**Background**
Workshops that lift with hand chain hoists often need to move the load along an overhead I-beam. They want a push trolley that runs on the beam's lower flange and carries the hoist from a lifting eye. One person pushes it by the hanging load. Beams are level and have end stops. Side pulls and carrying people are forbidden. We expect to make 300 a year.

**Goals**
- Carry 3,000 kg. Take no permanent set at 1.5 times that load, and not let go at four times.
- Fit every DIN 1025-1 beam from I 240 to I 360 (flanges 106 to 143 mm wide, 14% slope). It is set on site, without loose packing, to 2 to 4 mm of side play a side.
- Roll at full load with a push of 500 N at most.
- Let the hoist turn all the way round under full load, with 10 N m at most.

**Constraints**
- The hoist's top hook needs an opening of at least 50 mm and accepts a bar up to 30 mm thick.
- Length along the beam: 280 mm at most, so that the hoist reaches close to the end stops.
- Mass: 25 kg at most, for one person to lift into place.
- A fastener that works loose must not let the load fall.
- The air is dusty and gritty. Greasing is needed four times a year at most, without dismantling.
- The maker is a lifting-gear firm with a general machine and fabrication shop: welding, plate cutting, turning, grinding, sawing, milling, presswork and painting. Outside suppliers offer forgings, castings, mouldings, heat treatment and standard parts.

The designer's answer:

**Four wheels on a sloping flange**

The rated pull is 3,000 × 9.81 = 29.4 kN, so 14.7 kN a side and 7.4 kN a wheel. Proof is 44 kN. The flange's 14% slope also pushes each side outward with 14.7 × 0.14 = 2.1 kN.

The slope decides the wheels. On level axles, a tread that matched the flange would be a cone. Over 17 mm of tread its diameter would change by 2 × 17 × 0.14 = 4.8 mm, so it would scrub as it rolled. I cant the axles by 8 degrees instead, and plain cylinders lie flat.

Wheel size is a trade between push and length. I take 104 mm wheels on a 132 mm wheelbase, 236 mm overall. With the same 28 mm gap between them, 150 mm wheels would make the trolley 328 mm long, over the 280 allowed. With a rolling arm of 0.5 mm, the treads need 29,400 × 0.5 / 52 = 283 N. Greased plain bushes on a 25 mm axle would add 29,400 × 0.1 × 12.5 / 52 = 707 N, far past the limit, so each wheel gets two 32005 taper roller bearings.

The tread is 23 mm wide. On the web side, 5 mm of it is relieved by 2 mm. On an I 240 pushed fully to one side, a full-width tread would ride up the root radius; with the relief, the flat just clears it, by about 0.2 mm at nominal sizes.

Each wheel hangs on a stub axle, because the beam's web runs between opposite wheels. The middle of the flat tread lies 24.5 mm from the axle's shoulder, so the journal bends with 7.4 × 24.5 = 181 N m, or 118 MPa on 25 mm. If the load moves to the flat's far edge, this becomes 160 MPa. Hardened and tempered 42CrMo4 yields at 650 MPa or more. The 0.5 mm fillet at the shoulder and the M24 thread, which the nut's preload also pulls, still have to be worked out, fatigue included.

**Carrying the pull round the flange**

One layout is two side plates joined by a round load bar under the beam. At the widest setting it spans about 161 mm, so it bends with 29.4 × 161 / 4 = 1,183 N m and wants a 45 mm bar. It also needs loose spacers to set the width, and an eye threaded on a bar can't turn all round. It fails two goals.

I choose two angles with their level legs under the beam, and a cross plate that lies on top of those legs. The load presses the plate down onto them, so the bolts only clamp. With the plate underneath, the bolts would carry the whole load, and a loose one would matter at once.

The angles are S355 and 200 mm long. Just past the root fillet, the 11 mm level leg takes 14.7 × 26.2 + 2.1 × 49.7 = about 490 N m, or 121 MPa. The 13 mm upright leg takes about 650 N m, or 116 MPa. If the whole wheel moment crossed the net section at the axle holes (151 × 12 mm), it would be about 150 MPa there. A full plastic hinge in the level leg needs 200 × 11² / 4 × 345 = 2,090 N m, which is 4.3 times the rated moment.

The plate is 101.6 × 160 × 19.05 mm flat bar. Its top clears the underside of an I 240 by 11.6 mm and that of an I 360 by 6.4 mm. Everything mounted in it must therefore stay at or below its top face.

**An eye that turns under three tonnes**

A DIN 580 M30 eye is rated at 3,200 kg; the next size down, M24, carries only 1,800. Its opening is 60 mm and its section 24 mm, which suits the hook.

It screws into a swivel nut whose head turns in a recess in the plate. On a plain washer with friction of 0.1, turning would take 29,400 × 0.1 × 0.0275 = 81 N m. A needle thrust bearing at 0.005 takes 4 N m. The bearing is 5 mm thick and the head 7.5 mm, so a 12.5 mm recess brings the head flush with the plate. That leaves a 6.55 mm floor. As a simple ledge it bends at about 100 MPa.

The nut's barrel is 41.9 mm in diameter but the eye's collar is 65 mm, so a flared boss between them gives the whole collar a seat. A brass-tipped set screw keeps the eye from unscrewing without marking its thread.

Packed only at assembly, the bearing could be greased again only with the eye out. So a nipple in one end of the plate feeds it through a 3 mm way, which runs 80 - 32.6 = 47.4 mm between the slots and opens level with the needles. At its middle the plate bends about a line 11.3 mm below its top face. The way lies 10.5 mm below, where there is little stress to disturb. The nipple sits 8.5 mm above the frames' legs, so a grease gun's nozzle up to 17 mm thick reaches it along the beam.

**Setting the width without losing a side**

The plate has four closed slots. In each slides a tee-shaped nut for an M14 bolt. Through the legs' inner holes, the sides can be set anywhere from 112 to 148 mm inside. Suppose all the bolts loosen on an I 260 and the sides spread to 149, as far as the slots and the play in the bolt holes allow. With the trolley pushed hard over, the flat tread still overlaps the flange by almost 5 mm, though only on its rounded edge. On an I 240 the same slip would carry the flat 2 mm past the edge. That size therefore uses a second, outer row of holes, where the nuts already stand at the slots' outer ends and can't move out.

At 135 N m an M14 bolt clamps with about 135 / (0.2 × 0.014) = 48 kN. Two of them, at friction of 0.15, hold 14 kN against the 2.1 kN of spread.

A side that loses both its bolts comes free, and spring washers alone don't rule that out. Each bolt's head therefore has a 2 mm hole across it. Once the width is set, the heads are wired in pairs across the trolley, each wire led so that one bolt can't unscrew without tightening the other. Each new setting takes new wire, so a coil of 1.2 mm stainless wire comes in the box.

**Making three hundred a year**

Welding the side frames from plate would put a seam at the heel, close to the largest bending. Rolled angle has none. We can't press a rolled section's leg over, so the cant is milled out of an angle with a 19.05 mm wall. That turns a lot of steel into chips. The frame is symmetrical, so one piece serves both sides.

The cross plate is sawn, milled and drilled. The slot nuts are slices of hardened flat bar. The boss, swivel nut and axles are turned from bar. The 1,200 wheels justify a pattern, so they are sand cast in ductile iron, solid, then bored from each side against a rib left between the bearings. Eye, bearings, seals, caps, grease nipples and fasteners are bought; the clamp bolts' heads are then drilled for their wire.

Grit is kept out by a cap on the web side of each hub, a lip seal on the frame side and an O-ring round the swivel nut's head. A grease nipple leans out from each hub. Turned upward, it can be reached over the top of the frame.

**Order of building**

The plate is set over its four nuts and staked, so that an unbolted nut can't drop out, and its grease nipple is driven in. Thrust bearing and swivel nut go in from the beam side, then boss and eye from the other, and the set screw from the side. Each wheel is built on the bench with its bearings, seal, axle, shim, circlip and cap. Two such wheels go into each frame, and their nuts are tightened against a hex key in the axle's tail. Finally the frames close in round the boss from both sides, and four bolts with spring washers clamp them.

**Against the brief**

- 3,000 kg: not shown until the axle's fillet and thread are worked out. The highest stress so far is an estimated 220 MPa against a yield of about 345, and the eye is rated at 3,200 kg.
- No set at 1.5 times: to be tested. The tightest place is the plate at its widest setting, where I estimate a local peak of 220 MPa at rated load, so 330 at proof against a yield of about 345. The plate is tested with its grease way and nipple. The eye is then also loaded beyond its working rating.
- Four times: to be tested. The level legs reach 4.3 by calculation with the load in mid-tread, but only 3.4 with it at the flat's far edge. If the whole wheel moment crosses the net section at the axle holes, that reaches 3.5 in mid-tread and 2.8 at the far edge. Where the load really sits and how much crosses must be worked out first, and the legs thickened if either stays under four. The rest of the trolley needs a test too.
- Beams and side play: met at nominal flange widths, with 3 mm a side on an I 240 and 2.5 mm on the others when set to the flange's width plus 5. Rolling tolerances aren't covered: an I 240 flange over 108 mm or an I 360 flange over 144 leaves less than 2 mm, so the holes and slots must be laid out again for the widest flanges.
- Push: I estimate under 440 N; to be tested.
- Turning: about 6 N m with the O-ring's drag; to be tested.
- Hook: met, 60 mm opening and 24 mm bar.
- Length: met, 236 mm.
- Mass: met, 18.5 kg before the catch lugs; to be weighed again with them.
- Loose fastener: missed. The closed slots hold the sides while the bolts remain in their nuts, and lock nuts back up the axle nuts. Wire keeps the clamp bolts from unscrewing; bolts and wire belong on the inspection list, since a side that loses both its bolts comes free. The eye has only a set screw, which can loosen too, so a pin must lock its shank in the swivel nut. Its hole belongs at the shank's free end, where the thread carries least, and needs the eye maker's consent.
- Greasing: the wheels and the swivel are greased through their nipples, with nothing taken apart, twice a year as planned; to be tested.
- Grit: to be tested. The swivel has no seal on its underside, only the nut's close fit in the plate.

I accept one weak spot: the side frames cost four milling set-ups. Another stays open. Stepless setting lets a careless user set the sides unequally and load one more than the other. The plate and legs need marks to set them by, and the stresses must be worked out for the uneven share.

There is no lug to catch the trolley if an axle breaks. Each side frame needs one, reaching over the flange between its wheels and worked out for the falling load; 6.5 kg is left for the pair.

Open points, not in the model that follows:

- Eye pin and catch lugs: no release without them, since a load could fall.
- Setting marks on the plate and legs.
- Holes and slots laid out for the widest flanges that rolling tolerances allow.

design.py (build123d, millimetres) builds the pieces and their assembly, and ends with product, the parts list, where each made piece names the folder of its shop programs. Its other words: bodies: what moves as one, the first standing still; joins: how the copies of a body hold; joints: a tree, each at 0 in the pose drawn; after: joints that move first; holds_by: the pair that keeps a setting, or hand, or load; stops: copies that meet at the end of a range; rolls: how it runs on the floor; order: each copy with the way it comes from, and how far; show: about six seconds of the product at work; stands: false if it is held, hung or bolted down; mounted: what a wall, door or bench holds; set: formed after fitting; comes_out: pulls right out; along: threaded on before the wire is fixed; carries: the load of its use; yearly: how many are made in a year; spec: the ratings, loads, sizes and flows of such a product; tolerances: datums, sizes and fits that matter, by piece.

FILE: design.py
"""Push trolley for I-beams, 3,000 kg, with a swivelling eye."""
from math import cos, radians, sin, tan

from build123d import *


RATED_N, PUSH_N = 29400, 440  # 3,000 kg, and the most that it takes to push it
EDGE = 0.5  # small chamfers and radii

# Side frame: an angle whose upright leg is canted to suit the 14% flange slope of DIN 1025-1 beams
WIDTH = 138  # over both frames at their narrowest: 112 inside takes an I 240 with 3 play a side
LENGTH = 200
LEVEL_T, WALL, CANTED_T = 11, 13, 12  # of the level leg, the upright leg and its canted part
LEVEL_LEG = 67
STRAIGHT_LEG = 74  # from the heel to the bend in the outer face
CANTED_LEG = 51  # from the bend to the toe
CANT = 8
FLARE = 6.05  # past the nuts the toe's outside runs straight on, within the 19.05 wall of the rolled angle
ROOT_R = 6.35
TOE_R = 4
CORNER_LONG, CORNER_HIGH = 24, 14  # the toe's corners are cut off
CUTOUT_D = 64
BOLT_X, BOLT_Y = 36, 48  # from the middle of the trolley
WIDTH_STEP = 18  # from the outer to the inner bolt holes
BOLT_HOLE = 15
AXLE_UP = 27  # from the bend to the axles
WHEELBASE = 132
AXLE_HOLE, AXLE_SINK = 24.5, 26.2

# Cross plate, flat bar. For flanges wider than an I 240's the bolts go through the frames' inner holes, and each side slides
# with its nuts in the plate's slots, anywhere from 112 to 148 inside (I 360). The slots' closed ends keep the sides on.
PLATE_W, PLATE_L, PLATE_T = 101.6, 160, 19.05
PLATE_EDGE = 2  # clears the frames' root fillets
RECESS_D, RECESS_DEEP, RECESS_LEAD = 65.2, 12.5, 1  # guides the thrust bearing, and keeps the swivel nut clear of the beam
SLOT_W, SLOT_R, SLOT_PLAY = 16, 5, 0.3  # throat and neck as DIN 508 has them for M14
GROOVE_W, GROOVE_DEEP = 23, 7  # sinks the slot nuts' heads
GREASE_AT, GREASE_WAY = 10.5, 3  # from one end to the recess, between the slots and level with the thrust needles
LUG_L, LUG_W, LUG_T = 8, 1.2, 1  # staked from the grooves' edges, so that an unbolted nut slides but can't drop out
NECK_L, NECK_H = 21, 11.5  # of a slot nut
TEE_W, TEE_L, TEE_T = 22.225, 28.575, 5.5  # its head
SLOT_X, SLOT_L = BOLT_X - WIDTH_STEP / 2, WIDTH_STEP + NECK_L + SLOT_PLAY
PLATE_UNDER = -LEVEL_T - PLATE_T

# Swivel: the eye's collar clamps the boss on the swivel nut, whose head turns on a needle bearing packed with grease
EYE_RISE = 17  # the eye's collar above the frames
SWIVEL_BORE, SWIVEL_PLAY, END_PLAY = 42, 0.1, 0.8  # the end play outlasts the flat bar's tolerance
BOSS_D, SEAT_RIM = 50.8, 2  # the boss flares to a seat as wide as the eye's collar
SEAT_T, SEAT_HOLE = 6, 31
KEY_HOLE, KEY_UP, KEY_TURN = 7, 4, -110  # way for the set screw: diameter, height above the frames, angle
THRUST_BORE, THRUST_D, NEEDLE_D, RACE_T = 45, 65, 3, 1  # ISO 3031 needle cage AXK 4565 between two races AS 4565
THRUST_H = NEEDLE_D + 2 * RACE_T
HEAD_D, NUT_HEAD, HEAD_R = 64.8, 7.5, 1.5
RING_BORE, RING_CORD, RING_GROOVE_W = 62, 2, 2.65  # an O-ring in the head's rim keeps the beam's dirt out
PEG_HOLE, PEG_DEEP, PEG_CIRCLE = 5, 4, 52  # for a face spanner
THRUST_UNDER = PLATE_UNDER + RECESS_DEEP - THRUST_H
BOSS_H = LEVEL_T + EYE_RISE - END_PLAY
BARREL_D, BARREL_H = SWIVEL_BORE - SWIVEL_PLAY, EYE_RISE - SEAT_T - THRUST_UNDER
BOSS_KEY_Z, NUT_KEY_Z = KEY_UP - EYE_RISE, KEY_UP - THRUST_UNDER

# Wheel and axle: lengths run along the axle, inward from the frame's inner face
TREAD_D, TREAD_W, TREAD_EDGE = 104, 23, 1
RELIEF_W, RELIEF_DEEP = 5, 2  # the tread's web side clears the beam's root radius over the whole side play
HUB_D, HUB_FROM, HUB_TO, HUB_R = 65, 1, 21, 2
NOSE_D, NOSE_H = 55, 4  # a 45 degree rise on the web side holds the cover
TREAD_TO = HUB_TO + TREAD_W
WHEEL_TO = TREAD_TO + NOSE_H
BEARING_BORE, BEARING_D, BEARING_T, CUP_W = 25, 47, 15, 11.5  # ISO 355 taper roller bearings 32005, back to back
SEAT_D, SEAT_BAND = BEARING_D - 0.02, [-0.013, 0.012]  # N7: the cups turn under their load and must sit tight
JOURNAL_D = BEARING_BORE - 0.01  # g6
SHOULDER_D, SHOULDER_T = 37, 6  # the seal runs on it
SEAL_LEAD, SEAL_LEAD_DEEP = 2, 0.75
RIB_D, RIB_W = 42, 6.5  # between the cups
RIB_FROM = SHOULDER_T + BEARING_T
RIB_TO = RIB_FROM + RIB_W
SHIM_D, SHIM_T = 35, 0.5  # DIN 988, picked to leave the bearings 0 to 0.1 of end play
SHAFT_CLIP_AT = RIB_TO + BEARING_T + SHIM_T
SHAFT_CLIP_T, SHAFT_GROOVE_D, SHAFT_GROOVE_W = 1.2, 23.9, 1.3  # DIN 471 25 x 1.2
SHAFT_GROOVE_TO = SHAFT_CLIP_AT + SHAFT_CLIP_T
AXLE_TO = 46
TAIL_D, TAIL_PITCH, TAIL_L, TAIL_PLAIN = 24, 3, 39, 8  # M24
TAIL_LEAD, TAIL_R = 2, 1
SOCKET_AF, SOCKET_DEEP, SOCKET_PILOT, PILOT_DEEP = 12, 10, 12.2, 12  # a hex key in the tail holds the axle against its nut
PORT_AT, PORT_LEAN, PORT_TURN = 14, 45, 240  # the grease port leans in to the rib
PORT_SPOT, PORT_SPOT_DEEP = 7, 3.6
PORT_D, PORT_DEEP, PORT_WAY, PORT_WAY_DEEP = 5, 7.6, 2, 18

# Standard parts
EYE_THREAD, EYE_PITCH, EYE_SHANK = 30, 3.5, 45  # DIN 580 M30
EYE_OUTER, EYE_INNER, EYE_H = 108, 60, 109
COLLAR_D, COLLAR_H, COLLAR_CROWN, EYE_BLEND = 65, 19, 3, 5
FLASH_W, FLASH_H = 2, 0.3  # the forging's trimmed seam
BOLT_D, BOLT_PITCH, BOLT_L, BOLT_AF, BOLT_HEAD = 14, 2, 30, 21, 8.8  # ISO 4017 M14 x 30
WIRE_HOLE = 2  # across the bolt's head; the wire is fitted on site, once the width is set
WASHER_BORE, WASHER_D, WASHER_T, WASHER_SPLIT = 14.2, 24.1, 3, 0.6  # DIN 127 B
NUT_AF, NUT_H = 36, 19  # DIN 934 M24
LOCK_NUT_H, LOCK_NUT_T = 6.5, 0.9  # DIN 7967 M24
SET_D, SET_PITCH, SET_L, SET_KEY, SET_SOCKET = 6, 1, 10, 3, 3.5  # set screw M6 x 10
SET_TIP_D, SET_TIP = 2.9, 1.4  # its brass tip locks the eye's thread without marking it
SEAL_W, SEAL_T = 4, 1.2  # lip seal G 37 x 47 x 4
COVER_H, COVER_T = 4, 1.2  # sealing cap 47 x 4
TIP_CHAMFER = 0.6
NIPPLE_HEAD_D, NIPPLE_HEAD, NIPPLE_D, NIPPLE_SHANK = 6.5, 1.5, 5.08, 3.5  # DIN 3405, driven in
RACE_R, RACE_ANGLE, RACE_PLAY, CONE_BACK_D, BEARING_CORNER = 18.7, 16, 0.04, 36, 0.6
SHAFT_CLIP_BAND, SHAFT_CLIP_LUG = 3, 4.4
CLIP_GAP, PLIER_HOLE = 16, 2  # degrees from the gap's middle to a plier hole, and its size

UP = (Align.CENTER, Align.CENTER, Align.MIN)
DOWN = (Align.CENTER, Align.CENTER, Align.MAX)
SIN, COS = sin(radians(CANT)), cos(radians(CANT))


def on_leg(up, inward):
    """x and z of a point of the canted leg, from the bend in its outer face."""
    return inward * COS - up * SIN, STRAIGHT_LEG + up * COS + inward * SIN


AXLE_X, AXLE_Z = on_leg(AXLE_UP, CANTED_T)
LEG_FACE = Plane((AXLE_X, 0, AXLE_Z), x_dir=(0, 1, 0), z_dir=(COS, 0, SIN))  # the canted inner face, between the axles
PORT = Pos(HUB_D / 2, 0, PORT_AT) * Rot(0, 90 + PORT_LEAN, 0)
PLATE_PORT = Pos(0, PLATE_L / 2, GREASE_AT) * Rot(-90, 0, 0)
TOP = AXLE_Z + (TREAD_TO - RELIEF_W) * SIN + TREAD_D / 2 * COS  # the frames' height above the floor


def make_side_frame():
    """The heel lies along y; the level leg points to +x and the upright leg to +z, as it hangs on the beam."""
    toe = CANTED_LEG - AXLE_UP
    with BuildPart() as frame:
        with BuildSketch(Plane.XZ) as section:
            Polygon((0, 0), (LEVEL_LEG, 0), (LEVEL_LEG, LEVEL_T), (WALL, LEVEL_T), on_leg((CANTED_T * COS - WALL) / SIN, CANTED_T),
                    on_leg(CANTED_LEG, CANTED_T), on_leg(CANTED_LEG, (CANTED_LEG * SIN - FLARE) / COS), on_leg(FLARE / SIN, 0), on_leg(0, 0), align=None)
            fillet(section.vertices().sort_by_distance((WALL, LEVEL_T))[0], ROOT_R)
            fillet([section.vertices().sort_by_distance(p)[0] for p in ((LEVEL_LEG, LEVEL_T), on_leg(CANTED_LEG, CANTED_T))], TOE_R)
        extrude(amount=LENGTH / 2, both=True)
        with BuildSketch(LEG_FACE):
            Polygon((LENGTH / 2, toe - CORNER_HIGH), (LENGTH / 2, toe), (LENGTH / 2 - CORNER_LONG, toe), align=None)
            mirror(about=Plane.YZ)
        extrude(amount=-CANTED_T, mode=Mode.SUBTRACT)
        with Locations(LEG_FACE), GridLocations(WHEELBASE, 0, 2, 1):
            CounterSinkHole(AXLE_HOLE / 2, AXLE_SINK / 2, counter_sink_angle=90)
        with BuildSketch():
            with Locations((WIDTH / 2, 0)):
                Circle(CUTOUT_D / 2)
            with Locations((WIDTH / 2 - SLOT_X, 0)), GridLocations(WIDTH_STEP, 2 * BOLT_Y, 2, 2):
                Circle(BOLT_HOLE / 2)
        extrude(amount=LEVEL_T, mode=Mode.SUBTRACT)
    return frame.part


def make_cross_plate(staked=True):
    """The face toward the beam lies on z = 0."""
    with BuildPart() as plate:
        Box(PLATE_W, PLATE_L, PLATE_T, align=UP)
        chamfer(plate.edges().filter_by(Axis.Y).group_by(Axis.Z)[-1], PLATE_EDGE)
        Cylinder(RECESS_D / 2, RECESS_DEEP, align=UP, mode=Mode.SUBTRACT)
        chamfer(plate.edges().filter_by(GeomType.CIRCLE).sort_by(Axis.Z)[0], RECESS_LEAD)
        Hole(SWIVEL_BORE / 2)
        with GridLocations(0, 2 * BOLT_Y, 1, 2):
            Box(PLATE_W, GROOVE_W, GROOVE_DEEP, align=UP, mode=Mode.SUBTRACT)
        with BuildSketch(), GridLocations(2 * SLOT_X, 2 * BOLT_Y, 2, 2):
            RectangleRounded(SLOT_L, SLOT_W, SLOT_R)
        extrude(amount=PLATE_T, mode=Mode.SUBTRACT)
        with Locations(PLATE_PORT):
            Cylinder(PORT_D / 2, PORT_DEEP - PORT_SPOT_DEEP, align=DOWN, mode=Mode.SUBTRACT)
            Cylinder(GREASE_WAY / 2, PLATE_L / 2, align=DOWN, mode=Mode.SUBTRACT)
        if staked:
            with GridLocations(2 * SLOT_X, 2 * BOLT_Y, 2, 2):
                with GridLocations(0, GROOVE_W - LUG_W, 1, 2):
                    Box(LUG_L, LUG_W, LUG_T, align=UP)
                with GridLocations(0, GROOVE_W + 2 * LUG_W, 1, 2):
                    Box(LUG_L, 2 * LUG_W, LUG_T / 2, align=UP, mode=Mode.SUBTRACT)  # the punch's dents
    return plate.part


def make_slot_nut():
    """The head's bearing face lies on z = 0; the neck slides in the plate's slot and can't turn there."""
    with BuildPart() as nut:
        Box(TEE_L, TEE_W, TEE_T, align=DOWN)
        with BuildSketch():
            RectangleRounded(NECK_L, SLOT_W - SLOT_PLAY, SLOT_R)
        extrude(amount=NECK_H)
        Hole(BOLT_D / 2)
    return nut.part


def make_boss():
    """A cap over the swivel nut's barrel; the seat for the eye's whole collar lies on z = 0."""
    with BuildPart() as boss:
        with BuildSketch(Plane.XZ) as section:
            Polygon((SWIVEL_BORE / 2, -BOSS_H), (BOSS_D / 2, -BOSS_H), (BOSS_D / 2, -SEAT_T), (COLLAR_D / 2, -SEAT_RIM), (COLLAR_D / 2, 0),
                    (SEAT_HOLE / 2, 0), (SEAT_HOLE / 2, -SEAT_T), (SWIVEL_BORE / 2, -SEAT_T), align=None)
            chamfer(section.vertices().group_by(Axis.Y)[0], EDGE)
        revolve(axis=Axis.Z)
        with BuildSketch(Plane.YZ), Locations((0, BOSS_KEY_Z)):
            Circle(KEY_HOLE / 2)
        extrude(amount=BOSS_D, mode=Mode.SUBTRACT)
    return boss.part


def make_swivel_nut():
    """The head's bearing face lies on z = 0."""
    with BuildPart() as nut:
        Cylinder(HEAD_D / 2, NUT_HEAD, align=DOWN)
        Cylinder(BARREL_D / 2, BARREL_H, align=UP)
        ends = nut.edges().filter_by(GeomType.CIRCLE).group_by(Axis.Z)
        chamfer(ends[0] + ends[-1], EDGE)
        fillet(nut.edges().filter_by(GeomType.CIRCLE).filter_by_position(Axis.Z, 0, 0).sort_by(SortBy.RADIUS)[0], HEAD_R)
        Hole(EYE_THREAD / 2)
        with BuildSketch(Plane.XY.offset(-NUT_HEAD / 2)):
            Circle(HEAD_D / 2)
            Circle(RING_BORE / 2, mode=Mode.SUBTRACT)
        extrude(amount=RING_GROOVE_W / 2, both=True, mode=Mode.SUBTRACT)
        with BuildSketch(Plane.YZ), Locations((0, NUT_KEY_Z)):
            Circle(SET_D / 2)
        extrude(amount=BARREL_D, mode=Mode.SUBTRACT)
        with BuildSketch(Plane.XY.offset(-NUT_HEAD)), GridLocations(0, PEG_CIRCLE, 1, 2):
            Circle(PEG_HOLE / 2)
        extrude(amount=PEG_DEEP, mode=Mode.SUBTRACT)
    return nut.part


def make_wheel():
    with BuildPart() as wheel:
        with BuildSketch(Plane.XZ) as section:
            Polygon((0, HUB_FROM), (HUB_D / 2, HUB_FROM), (HUB_D / 2, HUB_TO), (TREAD_D / 2, HUB_TO), (TREAD_D / 2, TREAD_TO - RELIEF_W),
                    (TREAD_D / 2 - RELIEF_DEEP, TREAD_TO), (NOSE_D / 2 + NOSE_H, TREAD_TO), (NOSE_D / 2, WHEEL_TO), (0, WHEEL_TO), align=None)
            chamfer(section.vertices().sort_by_distance((TREAD_D / 2, HUB_TO))[0], TREAD_EDGE)
            chamfer(section.vertices().sort_by_distance((HUB_D / 2, HUB_FROM))[0], EDGE)
            fillet(section.vertices().sort_by_distance((HUB_D / 2, HUB_TO))[0], HUB_R)
        revolve(axis=Axis.Z)
        for d, start, end in ((SEAT_D, HUB_FROM, RIB_FROM), (RIB_D, RIB_FROM, RIB_TO), (SEAT_D, RIB_TO, WHEEL_TO)):
            with Locations((0, 0, start)):
                Cylinder(d / 2, end - start, align=UP, mode=Mode.SUBTRACT)
        seat_edges = wheel.edges().filter_by(GeomType.CIRCLE).filter_by(lambda e: abs(e.radius - SEAT_D / 2) < 0.01).sort_by(Axis.Z)
        chamfer([seat_edges[0], seat_edges[-1]], EDGE)  # lead-ins for cups, seal and cover
        with Locations(PORT):
            Cylinder(PORT_SPOT / 2, 2 * PORT_SPOT_DEEP, mode=Mode.SUBTRACT)
            Cylinder(PORT_D / 2, PORT_DEEP, align=DOWN, mode=Mode.SUBTRACT)
            Cylinder(PORT_WAY / 2, PORT_WAY_DEEP, align=DOWN, mode=Mode.SUBTRACT)
    return wheel.part


def make_axle():
    """The shoulder bears on the frame at z = 0."""
    with BuildPart() as axle:
        Cylinder(TAIL_D / 2, TAIL_L, align=DOWN)
        Cylinder(SHOULDER_D / 2, SHOULDER_T, align=UP)
        Cylinder(JOURNAL_D / 2, AXLE_TO, align=UP)
        chamfer(axle.edges().sort_by(Axis.Z)[0], TAIL_LEAD)
        chamfer(axle.edges().sort_by(Axis.Z)[-1], EDGE)
        rim = axle.faces().filter_by(GeomType.CYLINDER).sort_by(SortBy.RADIUS)[-1]
        chamfer(rim.edges().sort_by(Axis.Z)[-1], SEAL_LEAD, SEAL_LEAD_DEEP, reference=rim)
        for z, radius in ((0, TAIL_R), (SHOULDER_T, EDGE)):
            fillet(axle.edges().filter_by(GeomType.CIRCLE).filter_by_position(Axis.Z, z, z).sort_by(SortBy.RADIUS)[0], radius)
        with BuildSketch(Plane.XY.offset(SHAFT_GROOVE_TO)):
            Circle(SHOULDER_D / 2)
            Circle(SHAFT_GROOVE_D / 2, mode=Mode.SUBTRACT)
        extrude(amount=-SHAFT_GROOVE_W, mode=Mode.SUBTRACT)
        with Locations((0, 0, -TAIL_L)):
            Cylinder(SOCKET_PILOT / 2, PILOT_DEEP, align=UP, mode=Mode.SUBTRACT)
        with BuildSketch(Plane.XY.offset(-TAIL_L)):
            RegularPolygon(SOCKET_AF / 2, 6, major_radius=False)
        extrude(amount=SOCKET_DEEP, mode=Mode.SUBTRACT)
    return axle.part


def make_cover():
    """A rubber-covered steel cup, pressed in flush with the wheel's nose; its closed face lies on z = 0."""
    # drawn squeezed to its seat, as one body with its steel insert
    with BuildPart() as cover:
        Cylinder(SEAT_D / 2, COVER_H, align=DOWN)
        with Locations((0, 0, -COVER_T)):
            Cylinder(SEAT_D / 2 - COVER_T, COVER_H, align=DOWN, mode=Mode.SUBTRACT)
    return cover.part


def make_eye_bolt():
    wire = (EYE_OUTER - EYE_INNER) / 2
    with BuildPart() as eye:
        with BuildSketch(Plane.XZ) as collar:
            Polygon((0, 0), (COLLAR_D / 2, 0), (COLLAR_D / 2, COLLAR_H), (wire / 4, COLLAR_H + COLLAR_CROWN), (0, COLLAR_H + COLLAR_CROWN), align=None)
            fillet(collar.vertices().group_by(Axis.X)[-1], EYE_BLEND / 2)
        revolve(axis=Axis.Z)
        with Locations(Location((0, 0, EYE_H - EYE_OUTER / 2), (90, 0, 90))):
            Torus((EYE_OUTER - wire) / 2, wire / 2)
        fillet(eye.edges().filter_by(GeomType.BSPLINE), EYE_BLEND)
        Cylinder(EYE_THREAD / 2, EYE_SHANK, align=DOWN)
        chamfer(eye.edges().sort_by(Axis.Z)[0], 0.6 * EYE_PITCH)
        with BuildSketch(Plane.XZ), Locations((0, EYE_H - EYE_OUTER / 2)):
            Circle(EYE_OUTER / 2 + FLASH_H)
            Circle((EYE_OUTER - wire) / 2, mode=Mode.SUBTRACT)
        extrude(amount=FLASH_W / 2, both=True)
    return eye.part


def hexagon(across, height):
    """A head or nut on z = 0, its corners chamfered at 30 degrees."""
    with BuildPart() as blank:
        Cylinder(0.6 * across, height, align=UP)
        chamfer(blank.edges().filter_by(GeomType.CIRCLE), 0.07 * across, 0.12 * across, reference=blank.faces().filter_by(GeomType.CYLINDER)[0])
        with BuildSketch():
            RegularPolygon(across / 2, 6, major_radius=False)
        extrude(amount=height, mode=Mode.INTERSECT)
    return blank.part


def make_clamp_bolt():
    with BuildPart() as bolt:
        add(hexagon(BOLT_AF, BOLT_HEAD))
        Cylinder(BOLT_D / 2, BOLT_L, align=DOWN)
        chamfer(bolt.edges().sort_by(Axis.Z)[0], TIP_CHAMFER)
        with BuildSketch(Plane.XZ), Locations((0, BOLT_HEAD / 2)):
            Circle(WIRE_HOLE / 2)
        extrude(amount=BOLT_AF, both=True, mode=Mode.SUBTRACT)
    return bolt.part


def make_spring_washer():
    with BuildPart() as washer:
        Cylinder(WASHER_D / 2, WASHER_T, align=UP)
        Hole(WASHER_BORE / 2)
        with Locations(Location((0, WASHER_D / 2, WASHER_T / 2), (0, 30, 0))):
            Box(WASHER_SPLIT, WASHER_D / 2, 4 * WASHER_T, mode=Mode.SUBTRACT)
    return washer.part


def make_axle_nut():
    with BuildPart() as nut:
        add(hexagon(NUT_AF, NUT_H))
        Hole(TAIL_D / 2)
    return nut.part


def make_lock_nut():
    """Spring sheet: a threaded cone in the middle, and six flats turned up at the rim."""
    with BuildPart() as nut:
        add(hexagon(NUT_AF, LOCK_NUT_H))
        with BuildSketch(Plane.XY.offset(2 * LOCK_NUT_T)):
            RegularPolygon(NUT_AF / 2 - 2 * LOCK_NUT_T, 6, major_radius=False)
            with PolarLocations(NUT_AF / 2, 6):
                Rectangle(NUT_AF / 2, 2 * LOCK_NUT_T)
        extrude(amount=LOCK_NUT_H, mode=Mode.SUBTRACT)
        Cone(TAIL_D / 2 + 4 * LOCK_NUT_T, TAIL_D / 2 + LOCK_NUT_T, LOCK_NUT_H - LOCK_NUT_T, align=UP)
        Hole(TAIL_D / 2)
    return nut.part


def make_set_screw():
    """The tip's end lies on z = 0."""
    # one body with its brass tip
    with BuildPart() as screw:
        with Locations((0, 0, SET_TIP)):
            Cylinder(SET_D / 2, SET_L - SET_TIP, align=UP)
        chamfer(screw.edges().filter_by(GeomType.CIRCLE), TIP_CHAMFER)
        Cylinder(SET_TIP_D / 2, SET_TIP, align=UP)
        with BuildSketch(Plane.XY.offset(SET_L)):
            RegularPolygon(SET_KEY / 2, 6, major_radius=False)
        extrude(amount=-SET_SOCKET, mode=Mode.SUBTRACT)
    return screw.part


def thrust_ring(height):
    with BuildPart() as ring:
        Cylinder(THRUST_D / 2, height, align=UP)
        Hole(THRUST_BORE / 2)
    return ring.part


def make_thrust_race():
    return thrust_ring(RACE_T)


def make_thrust_needles():
    # the needles and their cage as one body
    return thrust_ring(NEEDLE_D)


def make_o_ring():
    with BuildPart() as ring:
        Torus((RING_BORE + RING_CORD) / 2, RING_CORD / 2)
    return ring.part


def make_seal():
    """Its lip points outward, to z = 0, so that dirt stays out and spent grease can leave."""
    # drawn squeezed to its seat and its shaft, as one body with its steel insert
    shaft, bore = SHOULDER_D / 2, SEAT_D / 2
    with BuildPart() as seal:
        with BuildSketch(Plane.XZ):
            Polygon((bore - SEAL_T, 0), (bore, 0), (bore, SEAL_W), (shaft + SEAL_T, SEAL_W), (shaft, SEAL_T), (shaft, SEAL_T / 2),
                    (shaft + SEAL_T, SEAL_T / 2), (shaft + 2 * SEAL_T, SEAL_W - SEAL_T), (bore - SEAL_T, SEAL_W - SEAL_T), align=None)
        revolve(axis=Axis.Z)
    return seal.part


def make_grease_nipple():
    with BuildPart() as nipple:
        Cylinder(NIPPLE_HEAD_D / 2, NIPPLE_HEAD, align=UP)
        Cylinder(NIPPLE_D / 2, NIPPLE_SHANK, align=DOWN)
        Cone(PORT_WAY / 2, PORT_D / 2, NIPPLE_HEAD, align=UP, mode=Mode.SUBTRACT)
        Hole(PORT_WAY / 2)
        with Locations((0, 0, -PORT_WAY / 4)):
            Sphere(0.6 * PORT_WAY)  # the ball that shuts it
    return nipple.part


def race(z):
    """Radius of the cup's raceway, z from the cup's back."""
    return RACE_R + z * tan(radians(RACE_ANGLE))


def make_bearing_cup():
    with BuildPart() as cup:
        Cylinder(BEARING_D / 2, CUP_W, align=UP)
        fillet(cup.edges().sort_by(Axis.Z)[0], BEARING_CORNER)
        Cone(race(0) + RACE_PLAY, race(CUP_W) + RACE_PLAY, CUP_W, align=UP, mode=Mode.SUBTRACT)
    return cup.part


def make_bearing_cone():
    # the inner ring, with its rollers and cage as one body
    with BuildPart() as cone:
        Cylinder(0.6 * BEARING_BORE, BEARING_T, align=UP)
        with Locations((0, 0, 1)):
            Cone(race(1), race(CUP_W), CUP_W - 1, align=UP)
        with Locations((0, 0, BEARING_T)):
            Cylinder(CONE_BACK_D / 2, BEARING_T - CUP_W, align=DOWN)
        Hole(BEARING_BORE / 2)
        fillet(cone.edges().group_by(Axis.Z)[-1].sort_by(SortBy.RADIUS)[0], BEARING_CORNER)
    return cone.part


def make_shim():
    with BuildPart() as shim:
        Cylinder(SHIM_D / 2, SHIM_T, align=UP)
        Hole(BEARING_BORE / 2)
    return shim.part


def make_shaft_circlip():
    with BuildPart() as clip:
        with BuildSketch():
            with Locations((0, 0.2 * SHAFT_CLIP_BAND)):
                Circle(SHAFT_GROOVE_D / 2 + 0.8 * SHAFT_CLIP_BAND)
            with PolarLocations((SHAFT_GROOVE_D + SHAFT_CLIP_LUG) / 2, 2, 270 - CLIP_GAP, 4 * CLIP_GAP):
                Rectangle(SHAFT_CLIP_LUG, SHAFT_CLIP_LUG)
                Circle(PLIER_HOLE / 2, mode=Mode.SUBTRACT)
            Circle(SHAFT_GROOVE_D / 2, mode=Mode.SUBTRACT)
            Rectangle(SHAFT_CLIP_LUG, SHAFT_GROOVE_D, align=(Align.CENTER, Align.MAX), mode=Mode.SUBTRACT)
        extrude(amount=SHAFT_CLIP_T)
    return clip.part


MIDDLE = Pos(0, 0, TOP)
FRAMES = [MIDDLE * Rot(0, 0, turn) * Pos(WIDTH / 2, 0, 0) * Rot(0, 180, 0) for turn in (0, 180)]
AXLES = [frame * LEG_FACE.location * Pos(side * WHEELBASE / 2, 0, 0) for frame in FRAMES for side in (-1, 1)]
BOLTS = [MIDDLE * Pos(x * BOLT_X, y * BOLT_Y, 0) for x in (1, -1) for y in (-1, 1)]
SWIVEL = MIDDLE * Rot(0, 0, KEY_TURN)
THRUST = SWIVEL * Pos(0, 0, THRUST_UNDER)
SET_SCREW = SWIVEL * Pos(EYE_THREAD / 2, 0, KEY_UP) * Rot(0, 90, 0)
OUTWARD = Rot(180, 0, 0)
BEARINGS = [axle * seat for axle in AXLES for seat in (Pos(0, 0, RIB_FROM) * OUTWARD, Pos(0, 0, RIB_TO))]
WHEELS = [axle * Rot(0, 0, PORT_TURN + turn) for axle, turn in zip(AXLES, (0, 0, 180, 180))]
NIPPLES = [*[wheel * PORT * Pos(0, 0, -PORT_SPOT_DEEP) for wheel in WHEELS], MIDDLE * Pos(0, 0, PLATE_UNDER) * PLATE_PORT]


def copies(piece, places, shift=Pos()):
    return [place * shift * piece for place in places]


if __name__ == "__main__":
    assembly = Compound(children=[
        *copies(make_side_frame(), FRAMES),  # Side frame
        MIDDLE * Pos(0, 0, PLATE_UNDER) * make_cross_plate(),  # Cross plate-1
        *copies(make_slot_nut(), BOLTS, Pos(0, 0, PLATE_UNDER + GROOVE_DEEP)),  # Slot nut
        SWIVEL * Pos(0, 0, EYE_RISE) * make_boss(),  # Boss-1
        THRUST * make_swivel_nut(),  # Swivel nut-1
        *copies(make_thrust_race(), [THRUST, THRUST * Pos(0, 0, THRUST_H - RACE_T)]),  # Thrust race
        THRUST * Pos(0, 0, RACE_T) * make_thrust_needles(),  # Thrust needles-1
        THRUST * Pos(0, 0, -NUT_HEAD / 2) * make_o_ring(),  # O-ring-1
        SET_SCREW * make_set_screw(),  # Set screw-1
        MIDDLE * Pos(0, 0, EYE_RISE) * make_eye_bolt(),  # Eye bolt-1
        *copies(make_spring_washer(), BOLTS),  # Spring washer
        *copies(make_clamp_bolt(), BOLTS, Pos(0, 0, WASHER_T)),  # Clamp bolt
        *copies(make_axle(), AXLES),  # Axle
        *copies(make_axle_nut(), AXLES, Pos(0, 0, -CANTED_T) * OUTWARD),  # Axle nut
        *copies(make_lock_nut(), AXLES, Pos(0, 0, -CANTED_T - NUT_H) * OUTWARD),  # Lock nut
        *copies(make_wheel(), WHEELS),  # Wheel
        *copies(make_grease_nipple(), NIPPLES),  # Grease nipple
        *copies(make_bearing_cup(), BEARINGS),  # Bearing cup
        *copies(make_bearing_cone(), BEARINGS),  # Bearing cone
        *copies(make_seal(), AXLES, Pos(0, 0, HUB_FROM)),  # Seal
        *copies(make_shim(), AXLES, Pos(0, 0, RIB_TO + BEARING_T)),  # Shim
        *copies(make_shaft_circlip(), AXLES, Pos(0, 0, SHAFT_CLIP_AT)),  # Shaft circlip
        *copies(make_cover(), AXLES, Pos(0, 0, WHEEL_TO)),  # Cover
    ])


def way(place, sign=1):
    return [round(sign * v, 6) for v in Plane(place).z_dir]


def thread(male, d, pitch, start, end):
    return {"male": male, "d": d, "pitch": pitch, "from": [0, 0, start], "to": [0, 0, end]}


def put(copy, direction, travel):
    return {"put": [copy], "from": direction, "travel": travel}


def wheel_steps(n):
    """A wheel is built on the bench, with its bearings and axle."""
    inner, outer = way(AXLES[n - 1]), way(AXLES[n - 1], -1)
    return {"group": f"wheel {n}", "steps": [
        {"put": [f"Wheel-{n}"]},
        put(f"Grease nipple-{n}", way(NIPPLES[n - 1]), 30),
        {"put": [f"Bearing cup-{2 * n - 1}", f"Bearing cone-{2 * n - 1}"], "from": outer, "travel": 30},
        {"put": [f"Bearing cup-{2 * n}", f"Bearing cone-{2 * n}"], "from": inner, "travel": 30},
        put(f"Seal-{n}", outer, 15),
        put(f"Axle-{n}", outer, 55),
        put(f"Shim-{n}", inner, 15),
        put(f"Shaft circlip-{n}", inner, 15),
        put(f"Cover-{n}", inner, 15)]}


def side_steps(side):
    steps = [{"put": [f"Side frame-{side}"]}]
    for n in (2 * side - 1, 2 * side):
        inner, outer = way(AXLES[n - 1]), way(AXLES[n - 1], -1)
        steps += [wheel_steps(n), put(f"@wheel {n}", inner, 100), put(f"Axle nut-{n}", outer, 35), put(f"Lock nut-{n}", outer, 15)]
    return {"group": f"side {side}", "steps": steps}


BLUE = "#45a5d8 paint"  # bolts, washers and nuts are bought plain and painted once they are tight
FOUR = range(1, 5)
BOLT_OUT = 360 * BOLT_L / BOLT_PITCH  # degrees until a bolt is clear of its frame
BEARING = {"bought": "taper roller bearing 32005, 25 x 47 x 15", "material": "bearing steel 100Cr6", "finish": "ground steel"}
NEEDLES = {"bought": "needle thrust bearing AXK 4565 with two races AS 4565, 45 x 65 x 5", "material": "bearing steel 100Cr6", "finish": "ground steel"}
CUP_SEATS = [[-SEAT_D / 2, 0, z] for z in (RIB_FROM - CUP_W / 2, RIB_TO + CUP_W / 2)]
SHOWN_WIDER = 12

product = {
    "name": "Beam trolley with lifting eye, 3,000 kg",
    "yearly": 300,
    "pieces": {
        "Side frame": {"folder": "side_frame", "material": "structural steel S355", "finish": BLUE},
        "Cross plate": {"folder": "cross_plate", "material": "structural steel S355", "finish": BLUE, "set": True},
        "Boss": {"folder": "boss", "material": "structural steel S355", "finish": BLUE},
        # slot nuts, swivel nut and axles are cut from bar that is sold hardened and tempered, 30 HRC
        "Slot nut": {"folder": "slot_nut", "material": "alloy steel 42CrMo4", "finish": "blackened steel",
                     "threads": [thread(False, BOLT_D, BOLT_PITCH, -TEE_T, NECK_H)]},
        "Swivel nut": {"folder": "swivel_nut", "material": "alloy steel 42CrMo4", "finish": "blackened steel",
                       "threads": [thread(False, EYE_THREAD, EYE_PITCH, -NUT_HEAD, BARREL_H),
                                   {"male": False, "d": SET_D, "pitch": SET_PITCH, "from": [EYE_THREAD / 2, 0, NUT_KEY_Z], "to": [BARREL_D / 2, 0, NUT_KEY_Z]}]},
        "Wheel": {"folder": "wheel", "material": "ductile iron", "finish": "#7b6660 cast iron"},  # the bare tread; hub and sides are blue
        "Axle": {"folder": "axle", "material": "alloy steel 42CrMo4", "finish": "blackened steel",
                 "threads": [thread(True, TAIL_D, TAIL_PITCH, -TAIL_L, -TAIL_PLAIN)]},
        "Eye bolt": {"bought": "eye bolt DIN580 M30, 3200 kg, steel C15E", "material": "forged steel C15E", "finish": "#1c1c20 paint", "grams": 1660,
                     "threads": [thread(True, EYE_THREAD, EYE_PITCH, -EYE_SHANK, 0)]},
        "Set screw": {"bought": "set screw with brass tip M6 x 10, socket 3", "material": "steel, 45H", "finish": "black steel", "grams": 1.4,
                      "threads": [thread(True, SET_D, SET_PITCH, SET_TIP, SET_L)]},
        "Thrust race": {**NEEDLES, "grams": 13},
        "Thrust needles": {**NEEDLES, "grams": 18},
        "O-ring": {"bought": "ORING 62x2", "material": "rubber NBR", "finish": "black rubber"},
        "Clamp bolt": {"bought": "ISO4017 M14x30", "finish": BLUE},  # class 8.8; the head is then drilled for wire
        "Spring washer": {"bought": "spring lock washer M14, DIN 127 B, 14.2 x 24.1 x 3", "material": "spring steel", "finish": BLUE, "grams": 6},
        "Axle nut": {"bought": "hexagon nut DIN 934 M24, class 8", "material": "steel", "finish": BLUE, "grams": 110,
                     "threads": [thread(False, TAIL_D, TAIL_PITCH, 0, NUT_H)]},
        "Lock nut": {"bought": "self-locking counter nut DIN 7967 M24", "material": "spring steel", "finish": BLUE, "grams": 8,
                     "threads": [thread(False, TAIL_D, TAIL_PITCH, 0, LOCK_NUT_H - LOCK_NUT_T)]},
        "Grease nipple": {"bought": "flush grease nipple DIN 3405, drive-in shank 5", "material": "steel", "finish": "zinc steel", "grams": 1},
        "Bearing cup": {**BEARING, "grams": 36},
        "Bearing cone": {**BEARING, "grams": 74},
        "Seal": {"bought": "rotary shaft seal 37 x 47 x 4, type G, nbr", "material": "rubber NBR", "finish": "black rubber", "grams": 4},
        "Cover": {"bought": "sealing cap 47 x 4, nbr on steel", "material": "rubber NBR", "finish": "black rubber", "grams": 12},
        "Shim": {"bought": "shim ring 25 x 35 x 0.5, steel, DIN 988", "material": "steel", "finish": "steel", "grams": 2},
        "Shaft circlip": {"bought": "shaft circlip DIN 471 25 x 1.2, groove 23.9 x 1.3", "material": "spring steel", "finish": "blackened spring steel", "grams": 2},
    },
    "bodies": {
        "frame": ["Cross plate-1", "Thrust race-2", "Grease nipple-5"],
        **{f"side {s}": [f"Side frame-{s}", *[f"{piece}-{n}" for n in (2 * s - 1, 2 * s) for piece in ("Axle", "Axle nut", "Lock nut", "Shim", "Shaft circlip")],
                         *[f"Bearing cone-{k}" for k in range(4 * s - 3, 4 * s + 1)]] for s in (1, 2)},
        **{f"nut {n}": [f"Slot nut-{n}"] for n in FOUR},
        **{f"bolt {n}": [f"Clamp bolt-{n}", f"Spring washer-{n}"] for n in FOUR},  # a loose washer is lifted with its bolt
        "eye": ["Eye bolt-1", "Boss-1", "Swivel nut-1", "Set screw-1", "O-ring-1", "Thrust race-1", "Thrust needles-1"],
        **{f"wheel {n}": [f"Wheel-{n}", f"Grease nipple-{n}", f"Bearing cup-{2 * n - 1}", f"Bearing cup-{2 * n}", f"Seal-{n}", f"Cover-{n}"] for n in FOUR},
    },
    "joins": [
        *[[f"Bearing cup-{k}", f"Wheel-{n}", "press"] for n in FOUR for k in (2 * n - 1, 2 * n)],
        *[[f"{piece}-{n}", f"Wheel-{n}", "press"] for n in FOUR for piece in ("Grease nipple", "Seal", "Cover")],
        ["Grease nipple-5", "Cross plate-1", "press"],
        # circlips are sprung into their grooves with pliers
        *[[f"Shaft circlip-{n}", f"Axle-{n}", "snap"] for n in FOUR],
    ],
    "joints": [
        {"name": "swivel", "type": "hinge", "on": "frame", "moves": "eye", "at": [0, 0, TOP], "axis": [0, 0, 1]},
        *[{"name": f"nut {n}", "type": "slide", "on": "frame", "moves": f"nut {n}", "at": list((bolt * Pos(0, 0, PLATE_UNDER + GROOVE_DEEP)).position),
           "axis": [-x, 0, 0], "range": [0, WIDTH_STEP], "after": {f"bolt {n}": BOLT_OUT}, "holds_by": [f"Slot nut-{n}", "Cross plate-1"]}
          for n, bolt, x in zip(FOUR, BOLTS, (1, 1, -1, -1))],
        *[{"name": f"bolt {n}", "type": "screw", "on": f"nut {n}", "moves": f"bolt {n}", "at": list(bolt.position), "axis": [0, 0, 1],
           "pitch": BOLT_PITCH, "range": [0, BOLT_OUT], "comes_out": True} for n, bolt in zip(FOUR, BOLTS)],
        # an unbolted side is taken off, or moved out by up to WIDTH_STEP while its nuts move in by the rest, under its inner holes
        *[{"name": f"width {s}", "type": "slide", "on": "frame", "moves": f"side {s}", "at": [x * BOLT_X, 0, TOP - LEVEL_T], "axis": [x, 0, 0],
           "range": [0, PLATE_W / 2], "comes_out": True, "after": {f"bolt {n}": BOLT_OUT for n in (2 * s - 1, 2 * s)},
           "holds_by": [f"Clamp bolt-{2 * s}", f"Side frame-{s}"]} for s, x in ((1, 1), (2, -1))],
        *[{"name": f"wheel {n}", "type": "hinge", "on": f"side {(n + 1) // 2}", "moves": f"wheel {n}",
           "at": list((axle * Pos(0, 0, HUB_TO + TREAD_W / 2)).position), "axis": way(axle)} for n, axle in zip(FOUR, AXLES)],
    ],
    "stops": [{"joint": f"nut {n}", "at": end, "between": [f"Slot nut-{n}", "Cross plate-1"]} for n in FOUR for end in (0, WIDTH_STEP)],
    "tolerances": {"Wheel": {"datums": [CUP_SEATS[0], [-(SEAT_D + HUB_D) / 4, 0, HUB_FROM]], "features": [{"at": seat, "size": SEAT_BAND} for seat in CUP_SEATS]}},
    "rolls": {"along": [0, 1, 0], "wheels": [[f"wheel {n}", f"Wheel-{n}"] for n in FOUR]},
    "order": [
        {"put": [f"Slot nut-{n}" for n in FOUR]},
        put("Cross plate-1", [0, 0, 1], 25),
        put("Grease nipple-5", way(NIPPLES[4]), 30),
        {"put": ["Thrust race-1", "Thrust needles-1", "Thrust race-2"], "from": [0, 0, -1], "travel": 25},
        {"group": "swivel nut", "steps": [{"put": ["Swivel nut-1"]}, put("O-ring-1", [0, 0, -1], 10)]},
        put("@swivel nut", [0, 0, -1], 55),
        put("Boss-1", [0, 0, 1], 35),
        put("Eye bolt-1", [0, 0, 1], 50),
        put("Set screw-1", way(SET_SCREW), 20),
        side_steps(1), put("@side 1", [1, 0, 0], 80),
        side_steps(2), put("@side 2", [-1, 0, 0], 80),
        {"put": [f"Spring washer-{n}" for n in FOUR], "from": [0, 0, 1], "travel": 150},
        {"put": [f"Clamp bolt-{n}" for n in FOUR], "from": [0, 0, 1], "travel": 180},
    ],
    "show": [
        {"move": {"roll": -250}, "seconds": 1.5},
        {"move": {"swivel": 180}, "seconds": 1},
        {"move": {f"bolt {n}": BOLT_OUT for n in FOUR}, "seconds": 0.7},
        {"move": {"width 1": SHOWN_WIDER, "width 2": SHOWN_WIDER, **{f"nut {n}": WIDTH_STEP - SHOWN_WIDER for n in FOUR}}, "seconds": 0.7},
        {"move": {f"bolt {n}": 0 for n in FOUR}, "seconds": 0.7},
        {"move": {"roll": 0, "swivel": 360}, "seconds": 1.5},
    ],
    "stands": False, "mounted": [f"Wheel-{n}" for n in FOUR],
    "carries": [{"on": ["Eye bolt-1"], "newtons": RATED_N, "way": [0, 0, 1]}],
    "spec": {
        "mates": [["Side frame-1", "I-beam DIN 1025-1 I 240"], ["Wheel-1", "I-beam flange, 14% slope"], ["Eye bolt-1", "hoist hook in a DIN 580 M30 eye"]],
        "loads": [{"on": "Eye bolt-1", "newtons": RATED_N, "way": [0, 0, 1]}, {"on": "Eye bolt-1", "newtons": PUSH_N, "way": [0, 1, 0]}],
        "size": [None, WHEELBASE + TREAD_D, round(TOP + EYE_RISE + EYE_H)],
        "grams": 18500,
    },
}
